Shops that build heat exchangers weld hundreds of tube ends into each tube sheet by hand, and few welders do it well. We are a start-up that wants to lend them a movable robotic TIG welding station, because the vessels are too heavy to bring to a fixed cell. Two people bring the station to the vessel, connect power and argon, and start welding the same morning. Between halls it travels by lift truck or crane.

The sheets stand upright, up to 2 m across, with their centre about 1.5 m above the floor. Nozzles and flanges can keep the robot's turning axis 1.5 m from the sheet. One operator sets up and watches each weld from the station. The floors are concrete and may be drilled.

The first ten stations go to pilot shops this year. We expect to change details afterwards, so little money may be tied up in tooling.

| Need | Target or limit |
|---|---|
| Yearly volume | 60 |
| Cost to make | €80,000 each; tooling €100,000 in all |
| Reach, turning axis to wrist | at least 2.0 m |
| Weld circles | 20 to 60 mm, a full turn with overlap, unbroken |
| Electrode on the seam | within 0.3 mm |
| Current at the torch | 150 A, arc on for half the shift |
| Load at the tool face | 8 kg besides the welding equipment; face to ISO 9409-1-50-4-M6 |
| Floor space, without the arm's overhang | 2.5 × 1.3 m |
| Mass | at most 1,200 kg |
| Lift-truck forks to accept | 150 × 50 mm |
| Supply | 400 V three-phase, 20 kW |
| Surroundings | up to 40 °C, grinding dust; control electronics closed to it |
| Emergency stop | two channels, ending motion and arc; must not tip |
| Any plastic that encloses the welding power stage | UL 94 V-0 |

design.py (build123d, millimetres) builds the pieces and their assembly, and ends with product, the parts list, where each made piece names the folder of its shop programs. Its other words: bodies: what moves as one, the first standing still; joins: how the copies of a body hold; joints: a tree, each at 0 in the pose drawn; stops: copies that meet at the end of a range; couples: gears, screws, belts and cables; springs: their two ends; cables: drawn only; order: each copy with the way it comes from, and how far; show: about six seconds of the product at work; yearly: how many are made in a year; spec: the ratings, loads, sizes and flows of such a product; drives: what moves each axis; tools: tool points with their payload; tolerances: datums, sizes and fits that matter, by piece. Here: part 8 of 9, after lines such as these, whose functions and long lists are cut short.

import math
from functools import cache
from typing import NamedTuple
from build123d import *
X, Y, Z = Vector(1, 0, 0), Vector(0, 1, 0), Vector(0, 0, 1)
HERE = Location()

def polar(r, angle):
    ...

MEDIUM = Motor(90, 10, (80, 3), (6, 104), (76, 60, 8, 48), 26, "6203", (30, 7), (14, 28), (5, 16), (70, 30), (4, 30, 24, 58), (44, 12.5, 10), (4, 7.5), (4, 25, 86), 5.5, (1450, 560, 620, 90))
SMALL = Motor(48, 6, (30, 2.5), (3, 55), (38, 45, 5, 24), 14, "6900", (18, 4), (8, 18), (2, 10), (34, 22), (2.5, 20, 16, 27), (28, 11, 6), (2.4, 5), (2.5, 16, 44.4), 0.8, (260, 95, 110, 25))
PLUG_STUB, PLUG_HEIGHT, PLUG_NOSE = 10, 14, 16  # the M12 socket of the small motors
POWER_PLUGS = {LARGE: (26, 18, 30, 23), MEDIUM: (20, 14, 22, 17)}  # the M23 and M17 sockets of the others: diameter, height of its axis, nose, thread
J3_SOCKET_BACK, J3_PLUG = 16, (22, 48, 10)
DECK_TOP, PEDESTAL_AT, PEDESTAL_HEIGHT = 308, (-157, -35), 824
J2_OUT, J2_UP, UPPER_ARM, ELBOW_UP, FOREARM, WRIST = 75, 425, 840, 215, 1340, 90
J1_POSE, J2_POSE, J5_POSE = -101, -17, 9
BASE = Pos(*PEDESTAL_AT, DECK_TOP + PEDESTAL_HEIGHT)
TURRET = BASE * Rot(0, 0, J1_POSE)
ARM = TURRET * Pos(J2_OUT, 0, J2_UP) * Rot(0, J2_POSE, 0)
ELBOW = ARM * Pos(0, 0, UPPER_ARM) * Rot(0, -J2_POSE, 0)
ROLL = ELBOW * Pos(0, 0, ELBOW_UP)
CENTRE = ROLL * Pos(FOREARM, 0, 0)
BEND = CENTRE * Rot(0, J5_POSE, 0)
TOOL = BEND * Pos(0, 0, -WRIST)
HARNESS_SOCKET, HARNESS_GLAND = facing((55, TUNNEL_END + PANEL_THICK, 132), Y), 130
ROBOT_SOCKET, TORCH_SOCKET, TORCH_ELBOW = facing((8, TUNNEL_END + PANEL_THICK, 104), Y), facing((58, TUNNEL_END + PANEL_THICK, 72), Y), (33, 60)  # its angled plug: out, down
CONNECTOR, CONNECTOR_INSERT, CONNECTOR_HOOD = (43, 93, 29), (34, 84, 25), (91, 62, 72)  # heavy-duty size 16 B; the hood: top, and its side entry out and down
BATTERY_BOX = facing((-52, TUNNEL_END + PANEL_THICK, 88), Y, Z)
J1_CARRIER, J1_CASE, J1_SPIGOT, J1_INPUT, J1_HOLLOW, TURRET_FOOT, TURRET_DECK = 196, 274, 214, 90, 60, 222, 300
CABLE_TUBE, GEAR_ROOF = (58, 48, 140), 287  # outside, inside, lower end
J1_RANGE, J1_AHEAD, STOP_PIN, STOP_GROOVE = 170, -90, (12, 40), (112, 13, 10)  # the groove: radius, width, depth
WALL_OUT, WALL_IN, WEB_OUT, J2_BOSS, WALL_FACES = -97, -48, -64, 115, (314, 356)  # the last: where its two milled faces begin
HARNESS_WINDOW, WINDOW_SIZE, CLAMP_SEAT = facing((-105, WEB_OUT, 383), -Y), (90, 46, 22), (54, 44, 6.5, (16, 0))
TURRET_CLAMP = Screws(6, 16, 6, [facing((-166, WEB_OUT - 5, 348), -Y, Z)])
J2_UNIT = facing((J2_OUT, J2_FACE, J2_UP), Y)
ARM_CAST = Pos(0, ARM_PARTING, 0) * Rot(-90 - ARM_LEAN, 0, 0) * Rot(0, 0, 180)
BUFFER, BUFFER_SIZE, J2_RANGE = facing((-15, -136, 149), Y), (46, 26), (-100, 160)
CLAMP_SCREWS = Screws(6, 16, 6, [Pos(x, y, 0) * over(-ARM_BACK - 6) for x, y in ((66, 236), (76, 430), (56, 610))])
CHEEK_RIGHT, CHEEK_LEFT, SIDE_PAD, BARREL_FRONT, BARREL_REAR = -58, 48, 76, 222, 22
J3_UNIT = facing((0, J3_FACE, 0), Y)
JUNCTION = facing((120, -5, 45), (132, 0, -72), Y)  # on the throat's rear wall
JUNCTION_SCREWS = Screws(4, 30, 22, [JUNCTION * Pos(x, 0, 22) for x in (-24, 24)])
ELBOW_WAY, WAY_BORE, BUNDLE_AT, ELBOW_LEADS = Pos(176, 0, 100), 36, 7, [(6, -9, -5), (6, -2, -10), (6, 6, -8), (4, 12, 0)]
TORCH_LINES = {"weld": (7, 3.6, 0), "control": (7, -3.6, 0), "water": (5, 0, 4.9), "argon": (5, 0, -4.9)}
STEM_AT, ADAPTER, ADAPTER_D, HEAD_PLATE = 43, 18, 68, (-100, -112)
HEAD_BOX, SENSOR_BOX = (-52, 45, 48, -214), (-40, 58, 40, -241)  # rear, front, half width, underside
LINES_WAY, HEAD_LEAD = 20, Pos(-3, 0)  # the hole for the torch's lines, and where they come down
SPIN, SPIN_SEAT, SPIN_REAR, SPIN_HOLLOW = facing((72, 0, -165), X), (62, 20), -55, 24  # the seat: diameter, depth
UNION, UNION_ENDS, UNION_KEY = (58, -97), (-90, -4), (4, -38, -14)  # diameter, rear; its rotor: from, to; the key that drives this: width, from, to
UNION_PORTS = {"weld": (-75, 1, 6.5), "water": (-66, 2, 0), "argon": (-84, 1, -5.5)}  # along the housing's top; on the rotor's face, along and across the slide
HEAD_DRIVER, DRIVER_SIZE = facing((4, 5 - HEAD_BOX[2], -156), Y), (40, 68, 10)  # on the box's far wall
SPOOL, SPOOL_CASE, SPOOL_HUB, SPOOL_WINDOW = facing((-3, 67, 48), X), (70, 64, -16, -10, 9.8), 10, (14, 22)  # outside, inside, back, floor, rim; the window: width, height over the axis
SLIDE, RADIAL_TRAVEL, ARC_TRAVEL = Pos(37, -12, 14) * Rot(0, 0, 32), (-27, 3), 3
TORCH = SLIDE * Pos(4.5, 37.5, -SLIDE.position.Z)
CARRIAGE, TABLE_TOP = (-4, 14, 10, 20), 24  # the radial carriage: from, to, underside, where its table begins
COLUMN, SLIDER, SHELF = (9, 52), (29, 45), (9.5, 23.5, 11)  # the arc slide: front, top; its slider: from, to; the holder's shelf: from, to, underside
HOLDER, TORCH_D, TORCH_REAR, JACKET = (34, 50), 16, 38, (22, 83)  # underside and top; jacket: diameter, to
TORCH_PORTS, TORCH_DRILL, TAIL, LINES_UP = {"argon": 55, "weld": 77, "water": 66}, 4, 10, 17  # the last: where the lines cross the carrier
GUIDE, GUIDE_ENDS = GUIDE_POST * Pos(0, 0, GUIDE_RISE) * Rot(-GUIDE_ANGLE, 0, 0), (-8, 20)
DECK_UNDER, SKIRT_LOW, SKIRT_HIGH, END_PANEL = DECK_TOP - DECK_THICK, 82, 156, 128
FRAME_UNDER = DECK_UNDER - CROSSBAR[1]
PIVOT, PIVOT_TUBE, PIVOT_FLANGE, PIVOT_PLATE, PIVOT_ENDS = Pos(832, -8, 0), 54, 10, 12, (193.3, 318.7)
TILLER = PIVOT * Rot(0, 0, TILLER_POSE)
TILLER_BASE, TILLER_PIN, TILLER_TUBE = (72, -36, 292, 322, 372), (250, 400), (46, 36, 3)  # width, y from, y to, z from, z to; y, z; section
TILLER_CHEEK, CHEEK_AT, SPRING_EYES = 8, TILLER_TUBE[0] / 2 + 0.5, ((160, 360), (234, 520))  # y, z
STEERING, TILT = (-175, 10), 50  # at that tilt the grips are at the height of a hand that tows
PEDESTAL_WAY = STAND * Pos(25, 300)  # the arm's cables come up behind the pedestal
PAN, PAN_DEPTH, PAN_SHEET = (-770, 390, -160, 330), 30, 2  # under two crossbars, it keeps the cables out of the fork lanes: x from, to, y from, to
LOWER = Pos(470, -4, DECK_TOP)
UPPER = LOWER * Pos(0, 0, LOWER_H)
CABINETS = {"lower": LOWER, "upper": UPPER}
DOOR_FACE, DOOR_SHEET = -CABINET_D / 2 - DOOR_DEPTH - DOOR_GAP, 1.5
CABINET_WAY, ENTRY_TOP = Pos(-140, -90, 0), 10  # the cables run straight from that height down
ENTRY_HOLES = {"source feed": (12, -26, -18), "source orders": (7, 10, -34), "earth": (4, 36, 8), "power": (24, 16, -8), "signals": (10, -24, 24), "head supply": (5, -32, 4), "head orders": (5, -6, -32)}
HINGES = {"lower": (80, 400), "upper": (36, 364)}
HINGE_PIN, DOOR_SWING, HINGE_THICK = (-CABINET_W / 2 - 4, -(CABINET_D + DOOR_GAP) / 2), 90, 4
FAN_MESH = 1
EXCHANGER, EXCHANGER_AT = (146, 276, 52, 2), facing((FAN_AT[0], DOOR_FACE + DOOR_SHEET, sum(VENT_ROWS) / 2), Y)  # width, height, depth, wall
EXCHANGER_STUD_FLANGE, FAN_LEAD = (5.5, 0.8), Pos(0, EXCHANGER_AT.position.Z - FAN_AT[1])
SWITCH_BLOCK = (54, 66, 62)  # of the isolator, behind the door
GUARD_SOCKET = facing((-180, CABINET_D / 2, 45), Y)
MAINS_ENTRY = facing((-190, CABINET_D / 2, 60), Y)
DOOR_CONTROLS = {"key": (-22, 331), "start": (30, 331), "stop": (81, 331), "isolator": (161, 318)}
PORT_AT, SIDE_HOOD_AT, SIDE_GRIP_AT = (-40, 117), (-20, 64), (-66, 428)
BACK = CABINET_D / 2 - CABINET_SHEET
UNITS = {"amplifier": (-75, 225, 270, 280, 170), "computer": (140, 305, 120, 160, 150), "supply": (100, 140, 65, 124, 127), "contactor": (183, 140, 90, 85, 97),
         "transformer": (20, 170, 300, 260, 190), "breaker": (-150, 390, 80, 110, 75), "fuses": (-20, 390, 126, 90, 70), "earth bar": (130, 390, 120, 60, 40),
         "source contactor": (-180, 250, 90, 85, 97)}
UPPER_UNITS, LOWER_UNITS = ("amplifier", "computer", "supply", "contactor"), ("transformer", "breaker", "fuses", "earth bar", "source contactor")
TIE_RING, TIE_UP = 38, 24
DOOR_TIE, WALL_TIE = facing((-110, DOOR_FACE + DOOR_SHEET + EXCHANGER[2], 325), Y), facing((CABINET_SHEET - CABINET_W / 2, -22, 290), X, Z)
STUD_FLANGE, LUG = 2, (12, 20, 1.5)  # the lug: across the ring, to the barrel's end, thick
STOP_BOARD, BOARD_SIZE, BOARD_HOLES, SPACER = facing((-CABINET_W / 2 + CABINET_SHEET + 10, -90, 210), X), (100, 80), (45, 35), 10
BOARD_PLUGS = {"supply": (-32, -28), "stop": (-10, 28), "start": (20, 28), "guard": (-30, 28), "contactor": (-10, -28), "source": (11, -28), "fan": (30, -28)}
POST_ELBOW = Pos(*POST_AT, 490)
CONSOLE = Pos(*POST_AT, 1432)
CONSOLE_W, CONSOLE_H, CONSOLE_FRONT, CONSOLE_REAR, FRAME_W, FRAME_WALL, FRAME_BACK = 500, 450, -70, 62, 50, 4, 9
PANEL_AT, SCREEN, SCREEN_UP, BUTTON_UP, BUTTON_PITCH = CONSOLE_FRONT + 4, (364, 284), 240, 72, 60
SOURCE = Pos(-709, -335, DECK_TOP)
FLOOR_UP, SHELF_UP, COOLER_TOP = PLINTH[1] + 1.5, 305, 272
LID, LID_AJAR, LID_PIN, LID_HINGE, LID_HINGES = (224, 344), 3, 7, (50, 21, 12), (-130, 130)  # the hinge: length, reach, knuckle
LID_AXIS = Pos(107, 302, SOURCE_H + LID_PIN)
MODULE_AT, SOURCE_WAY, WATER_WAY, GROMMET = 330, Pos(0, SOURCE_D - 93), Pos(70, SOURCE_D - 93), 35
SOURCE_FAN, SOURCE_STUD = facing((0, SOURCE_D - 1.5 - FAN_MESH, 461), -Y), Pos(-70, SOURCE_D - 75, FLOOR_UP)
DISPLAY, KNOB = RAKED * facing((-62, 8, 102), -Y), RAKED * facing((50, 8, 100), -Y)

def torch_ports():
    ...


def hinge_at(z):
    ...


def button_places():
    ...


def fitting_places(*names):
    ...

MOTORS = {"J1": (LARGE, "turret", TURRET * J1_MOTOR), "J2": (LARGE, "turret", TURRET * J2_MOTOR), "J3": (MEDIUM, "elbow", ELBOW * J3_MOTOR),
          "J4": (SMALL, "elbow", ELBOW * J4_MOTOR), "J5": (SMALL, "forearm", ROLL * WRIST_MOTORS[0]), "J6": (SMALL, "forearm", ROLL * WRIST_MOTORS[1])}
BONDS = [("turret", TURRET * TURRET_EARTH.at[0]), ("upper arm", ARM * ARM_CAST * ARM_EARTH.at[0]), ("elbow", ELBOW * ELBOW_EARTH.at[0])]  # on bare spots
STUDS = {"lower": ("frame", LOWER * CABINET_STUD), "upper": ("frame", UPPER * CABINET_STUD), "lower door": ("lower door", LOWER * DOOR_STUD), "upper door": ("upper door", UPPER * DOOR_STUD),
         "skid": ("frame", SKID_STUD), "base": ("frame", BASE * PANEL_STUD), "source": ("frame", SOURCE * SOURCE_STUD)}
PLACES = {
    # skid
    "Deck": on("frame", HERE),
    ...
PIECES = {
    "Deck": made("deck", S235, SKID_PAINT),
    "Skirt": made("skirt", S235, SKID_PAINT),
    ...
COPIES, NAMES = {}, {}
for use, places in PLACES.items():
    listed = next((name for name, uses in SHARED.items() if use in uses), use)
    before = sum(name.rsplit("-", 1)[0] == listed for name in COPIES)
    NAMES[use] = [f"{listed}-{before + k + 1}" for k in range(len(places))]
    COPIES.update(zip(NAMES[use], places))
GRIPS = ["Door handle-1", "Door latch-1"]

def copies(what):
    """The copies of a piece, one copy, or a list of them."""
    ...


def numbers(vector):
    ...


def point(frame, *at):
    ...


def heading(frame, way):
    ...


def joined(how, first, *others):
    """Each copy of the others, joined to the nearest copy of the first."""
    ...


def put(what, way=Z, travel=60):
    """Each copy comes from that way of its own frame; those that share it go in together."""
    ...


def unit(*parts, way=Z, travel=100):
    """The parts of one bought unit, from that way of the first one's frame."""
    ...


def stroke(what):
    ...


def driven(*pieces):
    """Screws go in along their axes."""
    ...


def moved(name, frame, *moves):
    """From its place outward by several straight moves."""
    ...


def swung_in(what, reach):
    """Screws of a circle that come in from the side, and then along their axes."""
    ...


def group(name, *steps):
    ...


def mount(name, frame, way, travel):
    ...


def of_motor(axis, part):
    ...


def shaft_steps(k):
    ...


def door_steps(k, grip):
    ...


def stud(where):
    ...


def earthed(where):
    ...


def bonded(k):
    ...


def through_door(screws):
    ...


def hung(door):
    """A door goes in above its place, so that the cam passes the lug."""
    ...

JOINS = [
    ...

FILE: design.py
    *joined("press", "J1 input", "J1 seal"), *joined("press", "J1 case", "J1 stop pin"), *joined("glue", "Elbow housing", "Elbow grommet"), *joined("press", "Turret", "Cable tube"), *joined("press", "J4 carrier", "J4 tube"),
    *joined("glue", "Small motor shaft", of_motor("J5", "key")[0], of_motor("J6", "key")[0]),
    *joined("press", "Drive shaft", "Pinion pin"), *[join for k in (1, 2) for join in joined("press", f"J{4 + k} pinion", f"Pinion inner ring-{k}", f"Pinion pin-{k}")],
    *joined("press", "Wrist housing", "Needle bearing", "Pinion seal"), *joined("press", "Forearm", "Wrist dowel"), *joined("press", "Wrist body", "Cross outer ring-1", copies("Gear dowel")[:4]), *joined("press", "Tool flange", copies("Gear dowel")[4:]),
    *joined("press", "Cross shaft", "Cross inner ring", "Bevel pinion", "J6 ring gear"), *joined("press", "J6 retainer", "J6 seal"), *joined("glue", "Gear cover", "Tube seal"), *joined("glue", "Bevel wheel", "J6 tube"),
    *joined("press", "Head adapter", "Tool dowel"), *joined("press", "Head stem", "Stem dowel"), *joined("glue", "Spool case", "Spool felt"),
    *joined("press", "Face plate", "Carrier dowel"), *joined("press", "Slide carriage", "Holder dowel"), *joined("braze", "Torch sleeve", "Torch body", "Lead fitting"), *joined("glue", "Torch holder", "Torch body"),

    *joined("weld", "Lower shell", "Cabinet floor-1", "Cabinet floor-3", "Post stiffener", "Latch lug-1", "Lower frame", copies("Hinge nut")[:4]), *joined("weld", "Cabinet floor-3", "Weld nut"), *joined("weld", "Upper shell", "Cabinet floor-2", "Upper roof", "Latch lug-2", "Upper frame", copies("Hinge nut")[4:]),
    *joined("weld", "Lower door", copies("Hinge leaf")[:2]), *joined("weld", "Upper door", copies("Hinge leaf")[2:]), *joined("snap", "Lower shell", "Side grip"),
    *[[piece, stud(where), "weld"] for where, piece in zip(STUDS, ("Cabinet floor-1", "Cabinet floor-2", "Lower door-1", "Upper door-1", "Crossbar-3", "Connector panel-1", "Source floor-1"))],
    *joined("weld", "Upper door", "Exchanger stud"), *joined("glue", "Lower door", "Lower gasket"), *joined("glue", "Upper door", "Upper gasket"),
    *joined("glue", "Heat exchanger", "Tie mount-1"), *joined("glue", "Upper shell", "Tie mount-2"), *joined("snap", "Console sill", "Snap bush"), *joined("clamp", "Panel computer", "Screen clamp"),
    *joined("glue", "Console sill", "Console corner-3", "Console corner-4"), *joined("glue", "Console head", "Console corner-1", "Console corner-2"), *joined("glue", "Console side", "Console corner"),
    *joined("weld", "Tray", "Tray arm", "Tray rim"),
    *joined("weld", "Source top", "Lid hinge", "Spares tray", "Spares tray end"), *joined("weld", "Spares tray", "Spares tray end"), *joined("weld", "Source lid", "Lid leaf"), *joined("snap", "Control front", "Source display"), *joined("snap", "Source floor", "Grommet-1"), *joined("snap", "Source shelf", "Grommet-2", "Grommet-3"),
    *joined("glue", "Cooler front", "Filler neck"), *joined("snap", "Filler neck", "Filler cap")]

SKID_STEPS = [
    *put("Deck"), *put("Rail", -Z, 160), *put("Crossbar", -Z, 160), *earthed("skid"), *put("Pedestal pad", -Z, 160), *put("Castor plate", -Z), *put("Foot boss", -Z), *put("Skirt", -Z, 240), *put("End panel"), *put("Fork loop", -Z, 90),
    *put("Cable pan", -Z, 130), *put("Edge bush-1", Z, 25),
    *put("Lifting eye", Y, 40), *put("Pivot flange"), *put("Pivot housing", Z, 140), *put("Pivot bush"), *put("Foot nut", -Z), *put("Levelling foot", -Z, 120),
    *unit("Castor fork-1", "Castor wheel-1", way=-Z, travel=130), *unit("Castor fork-2", "Castor wheel-2", way=-Z, travel=130), *driven("Castor screw"),
    *group("steered castor", put("Pivot plate"), put("Pivot shaft"), put("Steering stop"), unit("Steered fork", "Steered wheel", way=-Z), driven("Steered fork screw, thread lock")), *mount("steered castor", HERE, -Z, 280),
    *group("tiller", put("Tiller base"), put("Tilt stop"), put("Tiller cheek", Y), put("Tiller shaft"), put("Tiller pin", -Z, 80),
           moved("Gas spring-1", TILLER, -Y * 25, Z * 60), put("Spring pin", -Z, 70), put("Tiller head", Z, 180), put("Tiller head pin")),
    *mount("tiller", HERE, Z, 60), *put("Cross pin", Z, 90)]

SOURCE_STEPS = [
    *put("Plinth"), *put("Plinth sleeve"), *group("cooler", put("Source floor"), earthed("source"), put("Grommet-1"), put("Cooler"), driven(copies("Module screw")[:4])), *mount("cooler", HERE, Z, 60), *driven("Plinth bolt"), *put("Right panel"),
    *group("inverter", put("Source shelf"), put(copies("Grommet")[1:]), put("Inverter"), driven(copies("Module screw")[4:])), *mount("inverter", HERE, -X, 320),
    *group("source back", put("Source back"), put("Fan mesh-2"), put("Fan-2"), driven("Source fan screw")), *mount("source back", HERE, Y, 80),
    *group("cooler front", put("Cooler front"), put("Hot coupling"), put("Cold coupling"), put(copies("Coupling nut")[:2]), put("Filler neck"), put("Filler cap", Z, 20)), *mount("cooler front", HERE, -Y, 80),
    *group("grille front", put("Grille front"), put("Weld socket"), put("Control socket"), put("Gas coupling"), put(copies("Coupling nut")[2:4]), put("Front socket nut")), *mount("grille front", HERE, -Y, 80),
    *group("source lid", put("Source lid"), *[unit(f"Lid leaf-{k}", f"Lid hinge-{k}", travel=30) for k in (1, 2)]),
    *group("source top", put("Source top"), put("Spares tray", -Z, 100), put("Spares tray end", -Y, 100), mount("source lid", HERE, Z, 30), put("Rear handle"), driven(copies("Source top screw")[2:]), put("Control front", -Y, 80), driven(copies("Source top screw")[:2]), put("Source display"), put("Source knob"), put("Coupling nut-5", Z, 20)), *mount("source top", HERE, Z, 200),
    *driven(copies("Case screw")[::2]), *put("Left panel"), *driven(copies("Case screw")[1::2])]

CABINET_STEPS = [
    *group("lower cabinet", put("Cabinet floor-1"), earthed("lower"), put("Lower shell"), put("Post stiffener", -X), put("Cabinet floor-3"), put("Weld nut", Z, 20), put(copies("Hinge nut")[:4], Z, 10), put("Lower frame", -Y, 20), put("Latch lug-1", -X, 20),
           moved("Contactor-2", HERE, X * 10, -Y * 400), *[put(name, Z, 400) for name in ("Transformer", "Breaker", "Fuses", "Earth bar")], driven("Lower unit screw"),
           put("Mains gland"), put("Socket nut-3", Z, 20), put("Side grip"), put("Post elbow", X), driven("Elbow screw")),
    *mount("lower cabinet", HERE, Z, 60), *through_door(copies("Cabinet screw")[:4] + ["Cable entry-1"]),
    *group("stop board", put("Stop board"), put("Board spacer", -Z), driven(copies("Board screw")[:4])),
    *group("upper cabinet", put("Cabinet floor-2"), earthed("upper"), put("Upper shell"), put("Upper roof"), put(copies("Hinge nut")[4:], Z, 10), put("Upper frame", -Y, 20), put("Latch lug-2", -X, 20), put("Side hood"),
           *[moved(name, HERE, -X * 30, -Y * 400) for name in copies("Side hood screw")],
           moved("Contactor-1", HERE, -X * 10, -Y * 400), *[put(name, Z, 400) for name in ("Amplifier", "Computer", "Supply")], driven("Upper unit screw"), moved("@stop board", HERE, X * 30, -Y * 200), driven(copies("Board screw")[4:]), moved("Tie mount-2", HERE, X * 20, -Y * 200),
           put("Guard socket"), put(copies("Door nut")[4], Z, 50)),
    *mount("upper cabinet", HERE, Z, 60), *through_door(copies("Cabinet screw")[4:] + ["Edge bush-2"]),
    *group("lower door", put("Lower door"), earthed("lower door"), door_steps(1, "Door handle"), put("Lower gasket", Y, 40)), *hung("lower door"),
    *group("upper door", put("Upper door"), earthed("upper door"), put("Exchanger stud", Z, 15), door_steps(2, "Door latch"), put("Operator plate"), put("Stop collar"),
           *[put(name) for name in ("Key switch", "Start button", "Stop button", "Isolator", "Switch block", "Service port", copies("Door nut")[:4], "Fan mesh-1", "Fan-1", "Fan guard")],
           driven("Fan screw"), put("Heat exchanger"), put("Exchanger nut", Z, 15), put("Tie mount-1"), put("Upper gasket", Y, 120)),
    *hung("upper door"), *driven("Hinge screw")]

CONSOLE_STEPS = [
    *group("console head", put("Console head"), put("Console corner-1", -X), put("Console corner-2", -Z)),
    *group("console front", put("Console front"), *[put(f"{colour} button") for colour in ("Black", "Green", "Yellow", "White")], put("Button nut")),
    *group("tray", put("Tray"), put("Tray rim", -Y), put("Tray arm", -Z)),
    *group("right grip", put("Right grip lug-1"), put("Grip bar-1"), put("Left grip lug-1", -Z)), *group("left grip", put("Left grip lug-2"), put("Grip bar-2"), put("Right grip lug-2", -Z)),
    *group("console", put("Console sill"), put("Snap bush"), put("Console corner-3", -X), put("Console corner-4", -Z), put("Console side-1", X), put("Console side-2", -X), mount("console front", HERE, Z, 420), mount("console head", HERE, Z, 60),
           put("Panel computer", Z, 80), *[moved(name, COPIES[name][1], -X * 5, Z * 130) for name in copies("Screen clamp")], driven("Screen screw"), put("Console back", Y), driven("Console back screw"),
           mount("right grip", HERE, X, 60), mount("left grip", HERE, -X, 60), put("Grip sleeve"), driven("Grip screw"), put("Post coupling", -Z), driven("Coupling screw"), mount("tray", HERE, -Z, 60), driven("Tray screw")),
    *put("Post", Z, 150), *mount("console", HERE, Z, 120), *driven("Post screw")]

WRIST_STEPS = [
    *shaft_steps(0), *shaft_steps(1),
    *group("J6 retainer", put("J6 retainer"), put("J6 seal", -Z)),
    *group("flange", put("Tool flange"), put(copies("Gear dowel")[4:], Z, 20), mount("J6 retainer", BEND, Z, 60), unit("J6 inner ring", "J6 outer ring"), put("Ring shim-2"), put("Bevel wheel"), driven("Bevel wheel screw")),
    *group("cross shaft", put("Cross shaft"), put("Bevel pinion", -Z), put("Hub shim-1", Z, 80)),
    *group("wrist body", put("Wrist body"), put(copies("Gear dowel")[:4], Z, 20), unit("Cross inner ring-1", "Cross outer ring-1"), mount("cross shaft", BEND, Y, 100), put("Hub shim-2"), put("Cross key", X, 20),
           mount("flange", BEND, -Z, 60), driven("J6 retainer screw", "Wrist body plug")),
    *group("wrist cap", put("Wrist cap"), put("Wrist cap ring", -Z, 20), driven("Wrist cap plug")),
    # the gear cover goes on last, so that the cross shaft is backed up while its gear and bearing are pressed on
    *group("wrist", put("Wrist housing"), put("Needle bearing", -Z, 140), put("Pinion seal", -Z, 40), put("Pinion shim", -Z, 40),
           unit("J5 inner ring", "J5 outer ring", way=-Z), put("J5 retainer", -Z), driven("J5 retainer screw"), mount("wrist body", CENTRE, Y, 90), put("Ring shim-1"), put("J5 ring gear"), driven("J5 gear screw"),
           mount("J5 drive shaft", CENTRE, -X, 170), mount("J6 drive shaft", CENTRE, -X, 170), put("Clamp shim", -Z, 110), put("J6 ring gear"), unit("Cross inner ring-2", "Cross outer ring-2", way=-Z), put("Cross shim", Z, 20),
           mount("wrist cap", CENTRE, -Y, 40), driven("Wrist cap screw"),
           moved("Gear cover-1", BEND, Z * 3.5, (Y + Z) * 70), driven("Gear cover screw"), put("Tube seal", -Z, 20), put("J6 tube", Z, 40)),
    *group("wrist motors", put("Motor block"), mount("J5 motor", ROLL, -X, 40), mount("J6 motor", ROLL, -X, 40), driven("Wrist motor screw")),
    *group("J4 reducer", unit("J4 case", "J4 carrier", "J4 input"), put("J4 tube", -Z, 100)),
    *group("forearm", put("Forearm"), put("Wrist dowel", Z, 20), mount("J4 reducer", ROLL, -X, 100), driven("J4 arm screw"), put("J4 gear"), driven("J4 gear screw"), mount("wrist", ROLL, X, 120),
           *[moved(name, ROLL, -X * stroke(name), -Y * 80) for name in copies("Wrist screw")],
           moved("@wrist motors", ROLL, -X * 23, -Y * 80), driven("Motor block screw"), put("Bay cover", -Y), driven("Bay cover screw"))]

ARM_STEPS = [
    *[step for k, axis in enumerate(("J2", "J3")) for step in group(f"{axis} reducer", unit(f"{axis} case", f"{axis} carrier", f"{axis} input"), put(f"{axis} ring"), driven(copies("Reducer plug")[2 * k:][:2]))],
    *group("J1 reducer", unit("J1 carrier", "J1 case", "J1 input"), put("J1 seal", -Z, 30), put("J1 ring", Z, 60), put("J1 stop pin", -Z, 40), put("J1 gear"), driven("J1 gear screw")),
    *group("turret", put("Turret"), put("Cable tube", -Z, 100), driven("Grease plug"), bonded(1), put("Hood block"), driven("Hood block screw"), put(copies("Harness clamp")[3:]), driven(copies("Clamp screw")[3:]), mount("J1 reducer", HERE, -Z, 180), driven("J1 case screw"), mount("J1 motor", HERE, Z, 300), driven(copies("Large motor screw")[:4]),
           mount("J2 reducer", TURRET * J2_UNIT, -Z, 100), driven("J2 case screw"), mount("J2 motor", TURRET, Y, 260), driven(copies("Large motor screw")[4:]), put("Hood", Z, 300), driven("Hood screw")),
    *group("connector panel", put("Connector panel"), earthed("base"), put("Harness socket"), put("Torch socket"), put(copies("Socket nut")[:2]), put("Battery box", Z, 80),
           put("Robot socket"), put("Robot socket screw", Z, 100), put("Robot plug")),
    *group("base", put("Base"), mount("turret", HERE, Z, 80), driven("J1 carrier screw"), mount("connector panel", HERE, Y, 80), driven("Connector panel screw")),
    *group("upper arm", put("Upper arm"), put("Buffer"), put(copies("Harness clamp")[:3]), driven(copies("Clamp screw")[:3]), bonded(2)),
    *group("J4 drive", put("J4 bracket"), mount("J4 motor", ELBOW, -X, 40), driven("J4 motor screw"), put("J4 pinion", -Z)),
    *group("elbow", put("Elbow housing"), put("Junction", Z, 120), put("Junction screw", Z, 120), moved("Elbow grommet-1", ELBOW, -Z * 16, X * 90), bonded(3),
           mount("J3 reducer", ELBOW * J3_UNIT, -Z, 100), driven("J3 case screw"), mount("J3 motor", ELBOW, Y, 100), driven("J3 motor screw"), put("J3 lead plug", Z, 20), put("J3 cover", Y, 170), driven("J3 cover screw"),
           mount("forearm", ELBOW, X, 100), swung_in("J4 case screw", 90), moved("@J4 drive", ELBOW, (Y - Z) * 4, Y * 100), [{"put": ["J4 belt-1"], "in_place": "wound"}], driven("J4 bracket screw"),
           put("Side cover", Y), driven("Side cover screw"), put("Rear cover"), driven("Rear cover screw")),
    *group("pedestal", put("Pedestal foot"), put("Pedestal tube"), put("Pedestal cap"), put("Base dowel")), *mount("pedestal", HERE, Z, 60), *driven("Pedestal bolt"),
    *mount("base", HERE, Z, 60), *swung_in("Base bolt", 120), *mount("upper arm", ARM, -Y, 60), *driven("J2 arm screw"), *mount("elbow", ARM, Y, 60), *driven("J3 arm screw"),
    *put("Shoulder lid", -Z), *put("Elbow lid", -Z), *driven("Lid screw")]

HEAD_STEPS = [
    *group("head stem", put("Head stem"), put("Stem dowel", Z, 20)), *group("head plate", put("Head plate"), put("Head gland"), put("Head gland nut")),
    *group("head adapter", put("Head adapter"), put("Tool dowel"), mount("head stem", TOOL, -Z, 30), put("Stem washer", Z, 15), driven("Stem top screw, thread lock")),
    *group("torch body", put("Torch body"), put("Torch sleeve"), put("Lead fitting", -Z, 20)),
    *group("torch", put("Torch holder"), mount("torch body", TOOL, X, 60), put("Wire guide"), driven("Guide screw"), unit("Collet body", "Collet", "Electrode", "Gas nozzle", travel=60)),
    *group("tool carrier", put("Tool carrier"), put("Spool case"), driven("Spool case screw"), put("Spool felt", Z, 30), put("Wire feeder"), unit("Radial slide", "Radial carriage"),
           unit("Arc slide", "Slide carriage"), put("Arc slide screw", Z, 60), put("Holder dowel", Z, 60),
           unit("Arc camera", "Camera lens"), driven("Pad screw"), put("Camera screw", Z, 90)),
    *group("spin drive", unit("Spin drive", "Spin output"), unit("Union housing", "Union rotor", way=-Z), put("Union screw", Z, 60)),
    *group("sensor", put("Sensor box"), put("Seam sensor"), driven("Sensor screw")),
    *mount("head adapter", TOOL, -Z, 30), *put("Tool washer", Z, 15), *driven("Tool screw"), *mount("head plate", TOOL, -Z, 60), *driven("Stem screw, thread lock"), *put("Head box", -Z), *driven("Head box screw"),
    *moved("Head driver-1", TOOL, Y * 1, -Z * 100), *driven("Head driver screw"),
    *mount("spin drive", TOOL, X, 100), *driven("Spin drive screw"), *put("Face plate"), *driven("Face plate screw"), *put("Carrier dowel", Z, 20), *mount("tool carrier", TOOL, X, 40), *put("Tool carrier screw", Z, 120),
    *mount("torch", TOOL, X, 100), *driven("Holder screw"), *mount("sensor", TOOL, -Z, 30), *driven("Sensor box screw"), *put("Wire spool"), *moved("Spool lid-1", TOOL * SPIN, X * 3, Y * 80), *driven("Spool screw")]


def hinge(name, parent, body, frame, way=Z, span=None, **more):
    return {"name": name, "type": "hinge", "on": parent, "moves": body, "at": point(frame), "axis": heading(frame, way), **({"range": list(span)} if span else {}), **more}


def geared(follows, drive, ratio, *between):
    return {"follows": follows, "drive": drive, "ratio": ratio, "between": list(between), "unit": True}


def drive(axis, rated, peak, speed, **more):
    return {"joint": axis, "by": of_motor(axis, "stator") + of_motor(axis, "rotor"), "rated": rated, "peak": peak, "speed": speed, "brake": True, **more}


def closely(at, d, size, **more):
    """A round feature that is held closer than usual."""
    return {"at": point(at), "d": d, "size": size, **more}


def via(body, frame, *stops):
    """Points of a cable on one body, each (x, y, z, way)."""
    return [[body, point(frame, *stop[:3]), heading(frame, Vector(stop[3]))] for stop in stops]


def cable(d, *stretches, finish="black rubber"):
    return {"d": d, "finish": finish, "through": [stop for stretch in stretches for stop in stretch]}


def back(*stretches):
    """The same way, from its other end."""
    return [[body, at, [0.0 - v for v in way]] for stretch in stretches[::-1] for body, at, way in stretch[::-1]]


def terminal(name, along, lead):
    """Into a unit's terminal strip, from the front."""
    x, z, _, height, depth = UNITS[name]
    return via("frame", LOWER if name in LOWER_UNITS else UPPER, *[(x + along, BACK - depth - out, z - height / 2 + 8, Y) for out in (lead, 0)])


def over_hinge(out, up):
    """Through the tie on the upper door, in a hanging loop that lets the door open to the tie on the wall, and into the cabinet; out and up are the place in the bundle."""
    return (via("upper door", UPPER * DOOR_TIE, (50, -up, TIE_UP + out, -X), (0, -up, TIE_UP + out, -X))
            + via("frame", UPPER, (-168 - up, -128 + out, 255, -Z), (-180 - up, -76, 202 + out, Y))
            + via("frame", UPPER * WALL_TIE, (-25, out, TIE_UP + 6 - up, X), (6, out, TIE_UP - up, X), (62 + up, out - 8, 82, Z)))


def from_door(name, out, up):
    x, z = {**DOOR_CONTROLS, "port": PORT_AT}[name]
    if name == "isolator":
        start = via("upper door", UPPER, (x + 1.5 * out, DOOR_FACE + DOOR_SHEET + SWITCH_BLOCK[2], z + 2.5 * up, Y), (x - 40, DOOR_FACE + 112 + out, z + up, -X))
    else:
        start = via("upper door", UPPER, (x, DOOR_FACE + 44 - (name != "port") * DOOR_SHEET - (name == "stop"), z, Y), (x - 10, DOOR_FACE + 78, z + up / 2, Y - X))
    return start + over_hinge(out, up)


def at_stud(where):
    body, at = STUDS[where]
    return via(body, at, (LUG[1] + 14, 0, 10, -X), (LUG[1], 0, STUD_FLANGE + 3, -X))


def at_lug(k):
    body, at = BONDS[k]
    return via(body, at, (LUG[1] + 14, 0, 7, -X), (LUG[1], 0, 3 - LUG[2], -X))


def at_board(plug):
    return via("frame", UPPER * STOP_BOARD, *[(*BOARD_PLUGS[plug], z, -Z) for z in (12, 1.6)])


def at_plug(axis):
    motor, link, frame = MOTORS[axis]
    height, nose = (PLUG_HEIGHT / 2, PLUG_NOSE) if motor is SMALL else POWER_PLUGS[motor][1:3]
    nose += (J3_PLUG[1] - J3_PLUG[2]) * (motor is MEDIUM)
    return via(link, frame * motor.plug, (nose, 0, height, -X))


def motor_leads(axis):
    """Inside a motor: from its socket over the encoder, and through brake and shield to the winding; the earth core is crimped to the stator's stack."""
    motor, link, frame = MOTORS[axis]
    (d, room), top, r, way = motor.leads, motor.levels[8], motor.brake_bolts[3] / 2, Vector(*polar(1, motor.leads_at))
    level = top - (room + 2.5) / 2
    start = -motor.plug.position.X
    stops = [(start, top + 0.5 * (motor is SMALL), way - Z if motor is not SMALL else way / 2 - Z), *[(out, level, way) for out in (2 * d, r - d) if out > start], (r, level - d, -Z), (r, motor.levels[3] + motor.stator[2], -Z)]
    return cable(d, via(link, frame, *[(*polar(out, motor.leads_at), z, along) for out, z, along in stops]))


def down_cabinet(x, y):
    return via("frame", UPPER * CABINET_WAY, (x, y, 30, -Z), (x, y, -10, -Z))


def down_deck(x, y):
    return via("frame", LOWER * CABINET_WAY, (x, y, ENTRY_TOP, -Z))


def entry(name):
    return ENTRY_HOLES[name][1:]


def under_deck(start, end):
    """From one hole of the deck, along the pan, to another."""
    (a, b), level = (at.position for at in (start, end)), FRAME_UNDER - (PAN_DEPTH - PAN_SHEET) / 2
    way = (b - a).normalized()
    return via("frame", HERE, (a.X, a.Y, DECK_UNDER - 30, -Z), *[(p.X, p.Y, level, way) for p in (a + way * 85, b - way * 76)], (b.X, b.Y, DECK_UNDER - 30, Z), (b.X, b.Y, DECK_TOP + 5, Z))


def to_base(x, y, u, v):
    """From the upper cabinet to the deck behind the pedestal; x and y are the place in the cabinets' holes, u and v in the deck's."""
    return down_cabinet(x, y) + down_deck(x, y) + under_deck(LOWER * CABINET_WAY * Pos(x, y), PEDESTAL_WAY * Pos(u, v))


def at_robot_plug(x, out):
    return via("frame", BASE * ROBOT_SOCKET, *[(x, CONNECTOR_HOOD[2] + down, CONNECTOR_HOOD[1] + out, -Y) for down in (150, 0)])


def at_torch_plug(x, out):
    return via("frame", BASE * TORCH_SOCKET, *[(x, TORCH_ELBOW[1] + down, TORCH_ELBOW[0] + out, -Y) for down in (150, 0)])


def to_source(x, y, u, v):
    """From the lower cabinet to the inverter; u and v are the place in the grommets."""
    return down_deck(x, y) + under_deck(LOWER * CABINET_WAY * Pos(x, y), SOURCE * SOURCE_WAY * Pos(u, v)) + up_source(u, v)


def up_source(x, y):
    return via("frame", SOURCE * SOURCE_WAY, (x, y, FLOOR_UP, Z), (x, y, SHELF_UP + 20, Z), (3 * x, -37, SHELF_UP + 100, Z - Y))


def up_j1(x, y):
    return via("turret", TURRET, (x, y, CABLE_TUBE[2], Z), (x, y, TURRET_DECK - 10, Z))


def from_socket(x, z):
    """From the back of the robot's socket, in the base."""
    return via("frame", BASE, (ROBOT_SOCKET.position.X + x, ROBOT_SOCKET.position.Y - CONNECTOR_INSERT[2], z, -Y))


def through_base(x, y, low):
    return via("frame", BASE, (x, y + CABLE_TUBE[2] - low + 5, low, -Y)) + up_j1(x, y)


def up_arm(beside):
    """The turret's clip, the loop round the shoulder, the clips on the upper arm, and the loop toward the elbow's throat, whose bow is the slack for J3."""
    clip, ring = TURRET_CLAMP.at[0], 26 + 1.2 * beside
    level = clip.position.Z + ring
    return (via("turret", TURRET, (-56, -22, level, (-1, -0.55, 0)), (HARNESS_WINDOW.position.X, (WEB_OUT + WALL_IN) / 2, level, (-1, -0.7, 0))) + via("turret", TURRET * clip, (ring, 0, 8, Y))
            + via("turret", TURRET, (-250, -78 - 1.2 * beside, 288, -Z), (-150, -96 - 1.2 * beside, 180, (1, -0.25, -0.35)), (-20 - 0.6 * beside, -205 - beside, 208, (1, -0.6, 0.5)),
                  (92, -275 - beside, 239, (1, -0.5, 0.6)), (160, -292 - beside, 335, (0.1, 0.2, 1)))
            + [stop for at in CLAMP_SCREWS.at for stop in via("upper arm", ARM * ARM_CAST * at, (ring, 0, 8, -Y))]
            + via("upper arm", ARM, (-110 - beside, -235 - beside, 750, (0.1, -0.3, 1)), (-25, -215 - 1.4 * beside, 855, (1, 0.3, 0.2)))
            + via("elbow", ELBOW, (125, -150, 5 - beside, (1, 0.6, 0.5)), (232, -92, 84 - 2 * beside, (0.7, 0.6, 0.5))))


def through_grommet(k):
    """From the junction, through a hole of the elbow's grommet."""
    _, x, y = ELBOW_LEADS[k]
    return via("elbow", ELBOW * JUNCTION, (5 + y, 25, 11, Y)) + via("elbow", ELBOW * ELBOW_WAY, (x, y, -4, Z), (x, y, 13, Z))


def into_gear_room(k):
    _, x, y = ELBOW_LEADS[k]
    return through_grommet(k) + via("elbow", ELBOW, (140 + x, y, 150 + x, -X + Z / 2))


def along_forearm(y, z):
    return via("elbow", ELBOW, (112, y, 198 + z / 2, Z), (140, y, ELBOW_UP + z, X)) + via("forearm", ROLL, (290, y, z, X), (880, y, z, X))


def to_module(fitting, x, y, z):
    """From behind a fitting of the source's front to the inverter or the cooler."""
    return via("frame", SOURCE * fitting, (0, 0, -14, -Z), (0, 0, -26, -Z)) + via("frame", SOURCE, (x, MODULE_AT + y, z, Y))


def on_face_plate(*stops):
    return via("face plate", TOOL * SPIN, *stops)


def in_bundle(name, way):
    """One of the torch's lines along the bundle's way, which it follows without twist from its place in the head's gland."""
    (_, u, v), side, last, line = TORCH_LINES[name], Vector(heading(TOOL, Y)), Vector(way[-1][2]), []
    for body, at, along in way[::-1]:
        ahead = Vector(along)
        side, last = side - (last + ahead) * (side.dot(ahead) / (1 + last.dot(ahead))), ahead
        line.insert(0, [body, numbers(Vector(at) + side * u + ahead.cross(side) * v), along])
    return line


def torch_tail(name):
    return TOOL * SPIN * TORCH * torch_ports()[list(TORCH_PORTS).index(name)] * Pos(0, 0, -TAIL)


def to_union(name):
    """From the gland to its socket on the rotary union."""
    return via("flange", TOOL * SPIN, (0, UNION[0] / 2 - 4, UNION_PORTS[name][0], -Y))


def to_torch(name):
    """From the union's rotor across the carrier, and back in a rolling loop to its tail on the torch."""
    (_, u, v), high = UNION_PORTS[name], TORCH_PORTS[name]
    axis, radius, turn = TORCH.inverse().position, (high - LINES_UP) / 2, JACKET[0] / 2 + TAIL + ARC_TRAVEL
    x, y = axis.X + u, axis.Y + v
    return (via("face plate", TOOL * SPIN * TORCH, (x, y, UNION_ENDS[1], Z), (x + LINES_UP - UNION_ENDS[1], y, LINES_UP, X), (turn, y, LINES_UP, X), (turn + radius, y / 2, LINES_UP + radius, Z))
            + via("torch", torch_tail(name), (0, 0, -ARC_TRAVEL, Z), (0, 0, 0, Z)))


def from_driver(x):
    """Out of the driver's lower edge."""
    return via("flange", TOOL * HEAD_DRIVER, (x, DRIVER_SIZE[1] / 2, DRIVER_SIZE[2] / 2, Y))


def from_rotor(x, y):
    return on_face_plate((x, y, UNION_ENDS[1], Z))


def earth_wire(*stretches):
    return cable(4, *stretches, finish="#9ac820 rubber")


def earth(along, *stretches):
    return earth_wire(back(terminal("earth bar", along, 20)), *stretches)


# The bundle of the torch's lines, from the base's connector to the head; it crosses from the forearm's mouth to the wrist in the open
TORCH_WAY = (via("frame", BASE * TORCH_SOCKET, (0, 0, -24, -Z)) + through_base(-12, -5, 84) + up_arm(18)
             + via("elbow", ELBOW, (228, -10, 56, Y - X)) + via("elbow", ELBOW * ELBOW_WAY, (0, BUNDLE_AT, -4, Z), (0, BUNDLE_AT, 13, Z))
             + via("elbow", ELBOW, (138, BUNDLE_AT, 145, -X), (102, BUNDLE_AT, 180, Z), (137, 6.5, ELBOW_UP, X))
             + via("forearm", ROLL, (290, 6.5, 0, X), (880, 6.5, 0, X), (1040, 0, 0, X), (1290, 0, 14, X)) + via("wrist", BEND * HEAD_LEAD, (0, 0, -20, -Z))
             + via("flange", TOOL * HEAD_LEAD, (0, 0, 6, -Z), (0, 0, HEAD_PLATE[0] + 25, -Z), (0, 0, HEAD_PLATE[1], -Z)))
# Supply rails
#   3 x 400 V, 32 A: mains gland > breaker > isolator > source contactor pair > inverter (19 A), which feeds the cooler and its own fan; isolator > 10 A fuses > transformer
#   3 x 200 V, 14 A: transformer > 16 A fuses > contactor pair > six-axis amplifier; those fuses > 24 V supply
#   24 V, 20 A: supply > a lead each to computer (2 A), console (2 A), stop board with the fan (1 A) and amplifier, which switches the six brakes (5 A);
#     supply > fourth pole of the contactor pair > torch connector > head driver (4 A)
#   6 V: battery box > the arm's side of the robot connector > encoders, so that they keep their count with the arm unplugged
#   earth: mains > earth bar > a stud on each cabinet and door and on the skid; the source's stud from the inverter's feed;
#     amplifier > robot connector > the base's stud > a lug on the turret; harness > junction > a lug each on upper arm and elbow; each motor by its cable's earth core
# Consumers
#   J1 and J2 motors, brakes and encoders: amplifier > robot connector > a hybrid cable each (4 mm2, 45 A peak) up the hollow J1
#   J3 to J6 likewise, by the arm harness to the junction at the elbow, and on by a cable each (25 A and 8 A peak)
#   spin drive with its brake and seam sensor, and by the union's slip rings both slides, wire feeder and camera: head driver, which has its orders from the computer by the torch connector
#   torch: inverter > water-cooled lead, water hose and argon hose > torch connector > the lines through the arm > rotary union > torch; the work lead goes in the weld socket;
#     the inverter is set to 200 A at most, and strikes no arc unless the cooler's flow switch is closed
#   stop button and guard socket in series: two channels > stop board > a coil each of both contactor pairs, which cut the amplifier, the head and the source,
#     so that all brakes close and the arc goes out without the computer; their mirror contacts report to it
CABLES = [
    cable(18, via("frame", LOWER * MAINS_ENTRY, (0, 0, 30, -Z), (0, 0, -30, -Z)), via("frame", LOWER, (-190, 10, 200, Z)), terminal("breaker", -20, 10)),
    cable(12, from_door("isolator", 8, 7), via("frame", UPPER, (-105, -50, 290, -Z)), down_cabinet(24, 20), terminal("breaker", 20, 20)),
    cable(12, from_door("isolator", 8, -7), via("frame", UPPER, (-112, -66, 290, -Z)), down_cabinet(-10, -6), terminal("fuses", -45, 20)),
    cable(12, from_door("isolator", -4, 0), via("frame", UPPER, (-116, -82, 290, -Z)), down_cabinet(*entry("source feed")), via("frame", LOWER, (-160, -80, 300, -Z + Y / 3)), terminal("source contactor", 20, 20)),
    cable(12, back(terminal("source contactor", -10, 20)), to_source(*entry("source feed"), -5, -6)),
    cable(10, back(terminal("fuses", -25, 20)), via("frame", LOWER, (-70, -60, 200, -Z)), terminal("transformer", -100, 10)),
    cable(10, back(terminal("fuses", 0, 20)), via("frame", LOWER, (-20, -60, 200, -Z)), terminal("transformer", -40, 10)),
    cable(10, back(terminal("contactor", -30, 10)), via("frame", UPPER, (60, -30, 70, -X)), down_cabinet(-6, 12), terminal("fuses", 25, 20)),
    cable(8, back(terminal("contactor", -14, 10)), via("frame", UPPER, (120, -40, 100, -X)), terminal("amplifier", 110, 10)),
    cable(5, back(terminal("supply", -22, 10)), via("frame", UPPER, (20, -20, 50, -X)), down_cabinet(-10, 34), terminal("fuses", 45, 20)),
    cable(4, back(terminal("supply", -14, 10)), via("frame", UPPER, (100, -10, 160, Z)), terminal("computer", -30, 10)),
    cable(4, back(terminal("supply", -6, 10)), via("frame", UPPER, (0, -50, 150, -X)), at_board("supply")),
    cable(5, back(terminal("supply", 2, 10)), via("frame", UPPER, (70, -25, 90, -X)), terminal("amplifier", 95, 10)),
    cable(5, back(terminal("supply", 20, 10)), via("frame", UPPER, (150, 20, 95, X)), terminal("contactor", 0, 30)),
    *[cable(4, from_door(name, -8, up), via("frame", UPPER, (-130, -70, 290, -Z)), at_board(name)) for name, up in (("stop", 11), ("start", -11))],
    cable(4, via("frame", UPPER * GUARD_SOCKET, (0, 0, -44, -Z)), via("frame", UPPER, (-170, -10, 60, -Y), (-160, -60, 180, Z)), at_board("guard")),
    cable(3, via("upper door", UPPER * EXCHANGER_AT * FAN_LEAD, (0, 0, 38 + FAN_MESH, Z), (0, 0, EXCHANGER[2] + 2, Z), (75, -35, EXCHANGER[2] + 10, X - Y)), over_hinge(-15, 0), via("frame", UPPER, (-135, -70, 290, -Z)), at_board("fan")),
    cable(4, from_door("key", -13, 6), via("frame", UPPER, (0, -30, 250, X)), terminal("computer", -10, 10)),
    cable(4, from_door("port", -13, -6), via("frame", UPPER, (0, -40, 240, X)), terminal("computer", 20, 10)),
    cable(4, back(at_board("contactor")), via("frame", UPPER, (60, -60, 140, X)), terminal("contactor", 20, 10)),
    cable(4, back(at_board("source")), down_cabinet(8, 34), via("frame", LOWER, (-140, -40, 280, -Z)), terminal("source contactor", 32, 10)),
    cable(4, back(terminal("contactor", 32, 10)), via("frame", UPPER, (205, 10, 170, Z)), terminal("computer", 48, 10)),
    cable(4, back(terminal("source contactor", -30, 10)), via("frame", LOWER, (-180, -30, 300, Z)), back(down_cabinet(-36, -6)), via("frame", UPPER, (0, -70, 200, X)), terminal("computer", -20, 10)),
    cable(5, back(terminal("computer", 10, 10)), via("frame", UPPER, (70, -50, 160, -Z)), terminal("amplifier", 80, 10)),
    cable(7, back(terminal("computer", -46, 10)), via("frame", UPPER, (0, -90, 130, -X - Z)), down_cabinet(*entry("source orders")), to_source(*entry("source orders"), 7.5, -5)),
    *[cable(d, back(terminal(name, along, 10)), via("frame", UPPER, (30, -50, height, -X - Z)), down_cabinet(x, y), via("frame", POST_ELBOW, (-200, side, 0, X), (-34, side, 0, X), (0, side, 34, Z)),
            via("frame", CONSOLE, (0, side, -20, Z), (0, side, FRAME_W, Z), (0, 20 + side, 120, Z), (0, PANEL_AT + 55, 160 + side, -Y)))
      for d, name, along, height, x, y, side in ((8, "computer", 30, 150, 36, 4, 3), (5, "supply", 10, 70, 8, 22, -5))],
    *[cable(3, via("frame", CONSOLE * at, (0, 0, -44, -Z), (0, 0, -52, -Z), (0, 25, -70, Y), (0, 45, -55, Z))) for at in button_places()],
    # earth wires
    earth(-50, via("frame", LOWER, (0, 60, 335, -X)), terminal("breaker", 0, 20)),

    earth(-35, via("frame", LOWER, (0, -40, 200, -Z), (-120, -35, 30, -X)), at_stud("lower")),
    earth(-20, via("frame", LOWER, (-20, -80, 300, -X - Z), (-70, -150, 120, -Z)), at_stud("lower door")),
    earth(-5, back(down_cabinet(-20, -34)), via("frame", UPPER, (-110, -60, 60, X + Y)), at_stud("upper")),
    earth(10, back(down_cabinet(26, -28)), via("frame", UPPER, (-70, -100, 130, X), (-50, -150, 90, -Z)), at_stud("upper door")),
    earth(25, via("frame", LOWER, (0, -70, 250, -Z)), down_deck(*entry("earth")), via("frame", HERE, (366, -86, 280, -Z), (240, -100, 235, -X)), at_stud("skid")),
    earth(40, via("frame", LOWER, (-40, -50, 400, Z - X)), back(down_cabinet(-34, 12)), terminal("amplifier", -122, 10)),
    earth_wire(back(up_source(-11, 0)[1:]), via("frame", SOURCE * SOURCE_WAY, (-11, 0, SHELF_UP - 20, -Z), (-20, 18, 100, -Z)), at_stud("source")),
    earth_wire(from_socket(-8, 136), via("frame", BASE, (-14, 212, 138, -X)), at_stud("base")),
    earth_wire(back(at_stud("base")), via("frame", BASE, (-20, 200, 122, -Y - Z / 2)), through_base(-6, -19, 100), via("turret", TURRET, (30, -16, 336, X), (72, 8, 316, Y)), at_lug(0)),
    earth_wire(back(at_lug(1)), up_arm(-14)[-4:], via("elbow", ELBOW, (205, -22, 75, -X - Z / 2)), via("elbow", ELBOW * JUNCTION, (-14, -10, JUNCTION_SCREWS.grip, -Z))),
    earth_wire(through_grommet(3), via("elbow", ELBOW, (170, 8, 129.5, -X), (120, 14, 129.5, -X), (100, 34, 129.5, Y), (100, SIDE_PAD, 129.5, Y), (100, 90, 119, -Z)), at_lug(2)),
    # in the source: the cooler's feed and its two hoses, the fan, the fronts' fittings and the filler
    *[cable(d, via("frame", SOURCE * WATER_WAY, (x, -37, SHELF_UP + 80 + 3 * y, Y - Z), (x, y, SHELF_UP + 20, -Z), (x, y, SHELF_UP - 20, -Z), (x, -42, SHELF_UP - 100 - 3 * y, -Y - Z)), finish=f"{colour} rubber")
      for d, x, y, colour in ((5, 0, -8, "black"), (11, -6, 3, "red"), (11, 6, 3, "blue"))],
    cable(3, via("frame", SOURCE * SOURCE_FAN, (0, 0, 38, Z), (0, 0, 127, Z))),
    cable(4, to_module(DISPLAY, -85, -220, 620)), cable(3, to_module(KNOB, -75, -220, 600)), cable(5, to_module(*fitting_places("control"), 50, -190, 360)),
    cable(12, to_module(*fitting_places("weld"), -90, -220, 350)), *[cable(9, to_module(at, 75, -190, z)) for at, z in zip(fitting_places("gas"), (380, 335))],
    *[cable(11, to_module(at, 70, -225, at.position.Z), finish=f"{colour} rubber") for at, colour in zip(fitting_places("hot", "cold"), ("red", "blue"))],
    *[cable(22, to_module(at, at.position.X, -225, at.position.Z - 20)) for at in fitting_places("filler")],
    # to the base's connectors: power, signals, the head's supply and orders, and the torch's three lines in one sleeve
    cable(24, back(terminal("amplifier", -30, 10)), via("frame", UPPER, (-117, -82, 70, -Z - Y)), to_base(*entry("power"), -16, 16)[1:], at_robot_plug(0, 5)),
    cable(10, back(terminal("amplifier", -100, 10)), to_base(*entry("signals"), -16, -10), at_robot_plug(0, -13)),
    cable(5, back(terminal("contactor", 10, 10)), via("frame", UPPER, (40, -70, 60, -X)), to_base(*entry("head supply"), 30, 6), at_torch_plug(-6, 8)),
    cable(5, back(terminal("computer", 40, 10)), via("frame", UPPER, (20, -100, 140, -X - Z)), to_base(*entry("head orders"), 30, 14), at_torch_plug(6, 8)),
    cable(14, back(up_source(0, 6.8)), under_deck(SOURCE * SOURCE_WAY * Pos(0, 6.8), PEDESTAL_WAY * Pos(20, -18)), at_torch_plug(0, -5)),
    # in the arm
    cable(13, from_socket(-8, 112), through_base(-8, 14.5, 92), via("turret", TURRET, (-8, 14, 440, Z)), at_plug("J1")),
    cable(13, from_socket(8, 112), through_base(7, 14, 92), via("turret", TURRET, (-6, 60, 370, Y + Z), (5, 140, 425, X / 2 + Y)), at_plug("J2")),
    cable(22, from_socket(0, 86), through_base(9, -6, 68), up_arm(0), via("elbow", ELBOW, (236, -8, 92, (-0.7, 0.45, -0.55))), via("elbow", ELBOW * JUNCTION, (8, -10, JUNCTION_SCREWS.grip, (0, -0.7, -0.7)))),
    cable(10, via("elbow", ELBOW * JUNCTION, (24, -25, 11, -Y)), via("elbow", ELBOW, (92, 15, -6, (-0.82, 0.57, 0)), (66, 33, -6, (-0.82, 0.57, 0)), (53, 58, -6, Y), (46, 104, -36, (-0.45, 0.7, -0.6)), (0, 165, -74, Y)), at_plug("J3")),
    cable(6, into_gear_room(0), via("elbow", ELBOW, (105, 30, 198, Y - X), (74, 56, 198, -X)), at_plug("J4")),
    cable(6, into_gear_room(1), along_forearm(-7, 4), via("forearm", ROLL, (930, -8, 25, X)), at_plug("J5")),
    cable(6, into_gear_room(2), along_forearm(-7, -4), via("forearm", ROLL, (930, -8, -25, X)), at_plug("J6")),
    *[cable(TORCH_LINES[name][0], *stretches) for name in UNION_PORTS for stretches in ((in_bundle(name, TORCH_WAY), to_union(name)), (to_torch(name),))],
    cable(TORCH_LINES["control"][0], in_bundle("control", TORCH_WAY), via("flange", TOOL * HEAD_DRIVER, (-7, -23, DRIVER_SIZE[2], -Z))),
    # in the head: to spin drive, seam sensor and slip rings, and from these to camera, feeder and both slides
    cable(4, from_driver(17), via("flange", TOOL, (21, -26, -204, Y), (22, -10, -194.3, Y / 3 + Z))),
    cable(3, from_driver(4), via("flange", TOOL, (6, -24, -203, Y), (0, -4, HEAD_BOX[3] - 0.5, Y - 2 * Z))),
    cable(4, from_driver(-12), via("flange", TOOL, (-8, -26, -204, Y), (-8, -10, -192.2, Y / 3 + Z))),
    cable(2.5, from_rotor(-8, 1), on_face_plate((-8, 1, 14, Z), (-24, 6, 46, Z - X / 2), (-30, 11, 63, Z))),
    cable(2.5, from_rotor(-7, -3), on_face_plate((-7, -8, 16, Z), (-16, -14, 28, -X))),
    cable(2.5, from_rotor(-4, -6.5), on_face_plate((-3, -7, 7, Z), (7, -13, 18, (1, -1.6, 0.2)), (11.5, -17.3, 19, (1, -1.6, 0)))),
    cable(2.5, from_rotor(-0.5, -8.5), on_face_plate((-1, -9, 12, Z), (-8, -30, 22, -Y), (4, -47, 30, X + Z / 2)), via("saddle", TOOL * SPIN * SLIDE, (-14, -12, 40, X + Y + Z / 2), (CARRIAGE[0], -3, 44, X))),
    # the filler wire from the spool to the feeder, in its liner to the guide, and on to the arc
    cable(0.8, via("face plate", TOOL * SPIN * SPOOL, (0, 28, 0, -X), (-31, 28, 0, -X)), on_face_plate((-14, 8, 46, -Y - Z), (-22, -1, 40, -Y)), finish="copper"),
    cable(3, on_face_plate((-22, -31, 40, -Y), (-3, -48, 48, X), (20, -32, 62, Y + Z / 2)), via("torch", TOOL * SPIN * GUIDE, (0, 0, GUIDE_ENDS[0], Z)), finish="#e0203c plastic"),
    cable(0.8, via("torch", TOOL * SPIN * GUIDE, (0, 0, GUIDE_ENDS[1], Z), (0, 0, GUIDE_ENDS[1] + 13, Z)), finish="copper"),
    # the user's lead to a fixture, whose signals go on by the robot connector; the batteries keep the encoders' count
    cable(18, via("frame", BASE * HARNESS_SOCKET, (0, 0, 100, Z), (0, 0, HARNESS_GLAND + 100, Z))),
    cable(5, from_socket(8, 128), via("frame", BASE, (35, 206, 128, X)), via("frame", BASE * HARNESS_SOCKET, (0, 0, -24, Z))),
    cable(4, from_socket(-10, 70), via("frame", BASE, (-4, 185, 76, -Y), (-28, 160, 84, -X)), via("frame", BASE * BATTERY_BOX, (0, 0, -66, Z))),
    *map(motor_leads, MOTORS)]

product = {
    "name": "Robotic welding workstation",
    "yearly": 60,
    "pieces": PIECES,
    "bodies": {body: [name for name, copy in COPIES.items() if copy[0] == body] for body in dict.fromkeys(copy[0] for copy in COPIES.values())},
    "joins": JOINS,
    # The arm's ranges are those of each axis by itself; the controller's zones keep it off its own links and the station
    "joints": [
        hinge("J1", "frame", "turret", BASE, Z, (J1_AHEAD - J1_RANGE - J1_POSE, J1_AHEAD + J1_RANGE - J1_POSE)),
        hinge("J2", "turret", "upper arm", ARM, Y, [end - J2_POSE for end in J2_RANGE]),
        hinge("J3", "upper arm", "elbow", ELBOW, Y, (-275, 180)),
        hinge("J4", "elbow", "forearm", ROLL, X, (-200, 200)),
        hinge("J5", "forearm", "wrist", CENTRE, Y, (-270 - J5_POSE, 90 - J5_POSE)),
        hinge("J6", "wrist", "flange", TOOL, Z, (-450, 450)),
        hinge("spin", "flange", "face plate", TOOL * SPIN, Z, (-185, 185)),
        {**hinge("radial slide", "face plate", "saddle", TOOL * SPIN * SLIDE, X, RADIAL_TRAVEL), "type": "slide"},
        {**hinge("arc slide", "saddle", "torch", TOOL * SPIN * SLIDE * Pos(5, COLUMN[0] - 3, sum(SLIDER) / 2), Z, (-ARC_TRAVEL, ARC_TRAVEL)), "type": "slide"},
        hinge("spool", "face plate", "spool", TOOL * SPIN * SPOOL, holds_by=["Spool felt-1", "Wire spool-1"]),
        hinge("J1 input", "turret", "J1 input", TURRET), hinge("J4 input", "elbow", "J4 input", ROLL, X), hinge("cross shaft", "wrist", "cross shaft", CENTRE, Y),
        *[hinge(f"{axis} rotor", link, f"{axis} rotor", frame) for axis, (_, link, frame) in MOTORS.items()],
        hinge("steering", "frame", "steering", PIVOT, Z, STEERING, after={"tiller": TILT}),  # upright, the tiller meets the tray before the far stop
        hinge("tiller", "steering", "tiller", TILLER * Pos(0, *TILLER_PIN), -X, (0, TILT)),
        *[hinge(f"{which} door", "frame", f"{which} door", frame * hinge_at(HINGES[which][0]), -Z, (0, DOOR_SWING), after={f"{which} latch": 90}, holds_by="hand") for which, frame in CABINETS.items()],
        hinge("source lid", "frame", "source lid", SOURCE * LID_AXIS, Y, (-LID_AJAR, 180 - LID_AJAR), holds_by=["Lid hinge-1", "Lid leaf-1"]),
        *[hinge(body, body.replace("latch", "door"), body, at, -Z, (0, 90), holds_by=[f"Latch housing-{k + 1}", GRIPS[k]]) for k, (body, at) in enumerate(PLACES["Latch cam"])],
        *[hinge(body, parent, body, at) for parent, (body, at) in zip(("frame", "frame", "steering"), PLACES["Castor wheel"] + PLACES["Steered wheel"])]],
    "stops": [{"joint": "steering", "at": end, "between": [f"Steering stop-{k + 1}", "Crossbar-5"]} for k, end in enumerate(STEERING)]
             + [{"joint": "tiller", "at": 0, "between": ["Tiller shaft-1", "Tiller base-1"]}, {"joint": "tiller", "at": TILT, "between": ["Tiller shaft-1", "Tilt stop-1"]}]
             + [{"joint": "source lid", "at": -LID_AJAR, "between": ["Source lid-1", "Source top-1"]}, {"joint": "source lid", "at": 180 - LID_AJAR, "between": ["Lid leaf-1", "Lid hinge-1"]}]
             + [{"joint": "arc slide", "at": end, "between": ["Slide carriage-1", "Arc slide-1"]} for end in (-ARC_TRAVEL, ARC_TRAVEL)]
             + [{"joint": "radial slide", "at": end, "between": ["Radial carriage-1", "Radial slide-1"]} for end in RADIAL_TRAVEL]
             + [{"joint": f"{which} door", "at": end, "between": pair} for k, which in enumerate(CABINETS)
                for end, pair in ((0, [f"{which.title()} door-1", f"Latch lug-{k + 1}"]), (DOOR_SWING, [f"{which.title()} door-1", f"Door hinge-{2 * k + 1}"]))]
             + [{"joint": f"{which} latch", "at": end, "between": [GRIPS[k], f"Latch housing-{k + 1}"]} for k, which in enumerate(CABINETS) for end in (0, 90)],
    # the gas spring's body and rod are drawn as one piece
    "springs": [{"copy": "Gas spring-1", "from": ["steering", point(TILLER, 0, *SPRING_EYES[0])], "to": ["tiller", point(TILLER, 0, *SPRING_EYES[1])]}],
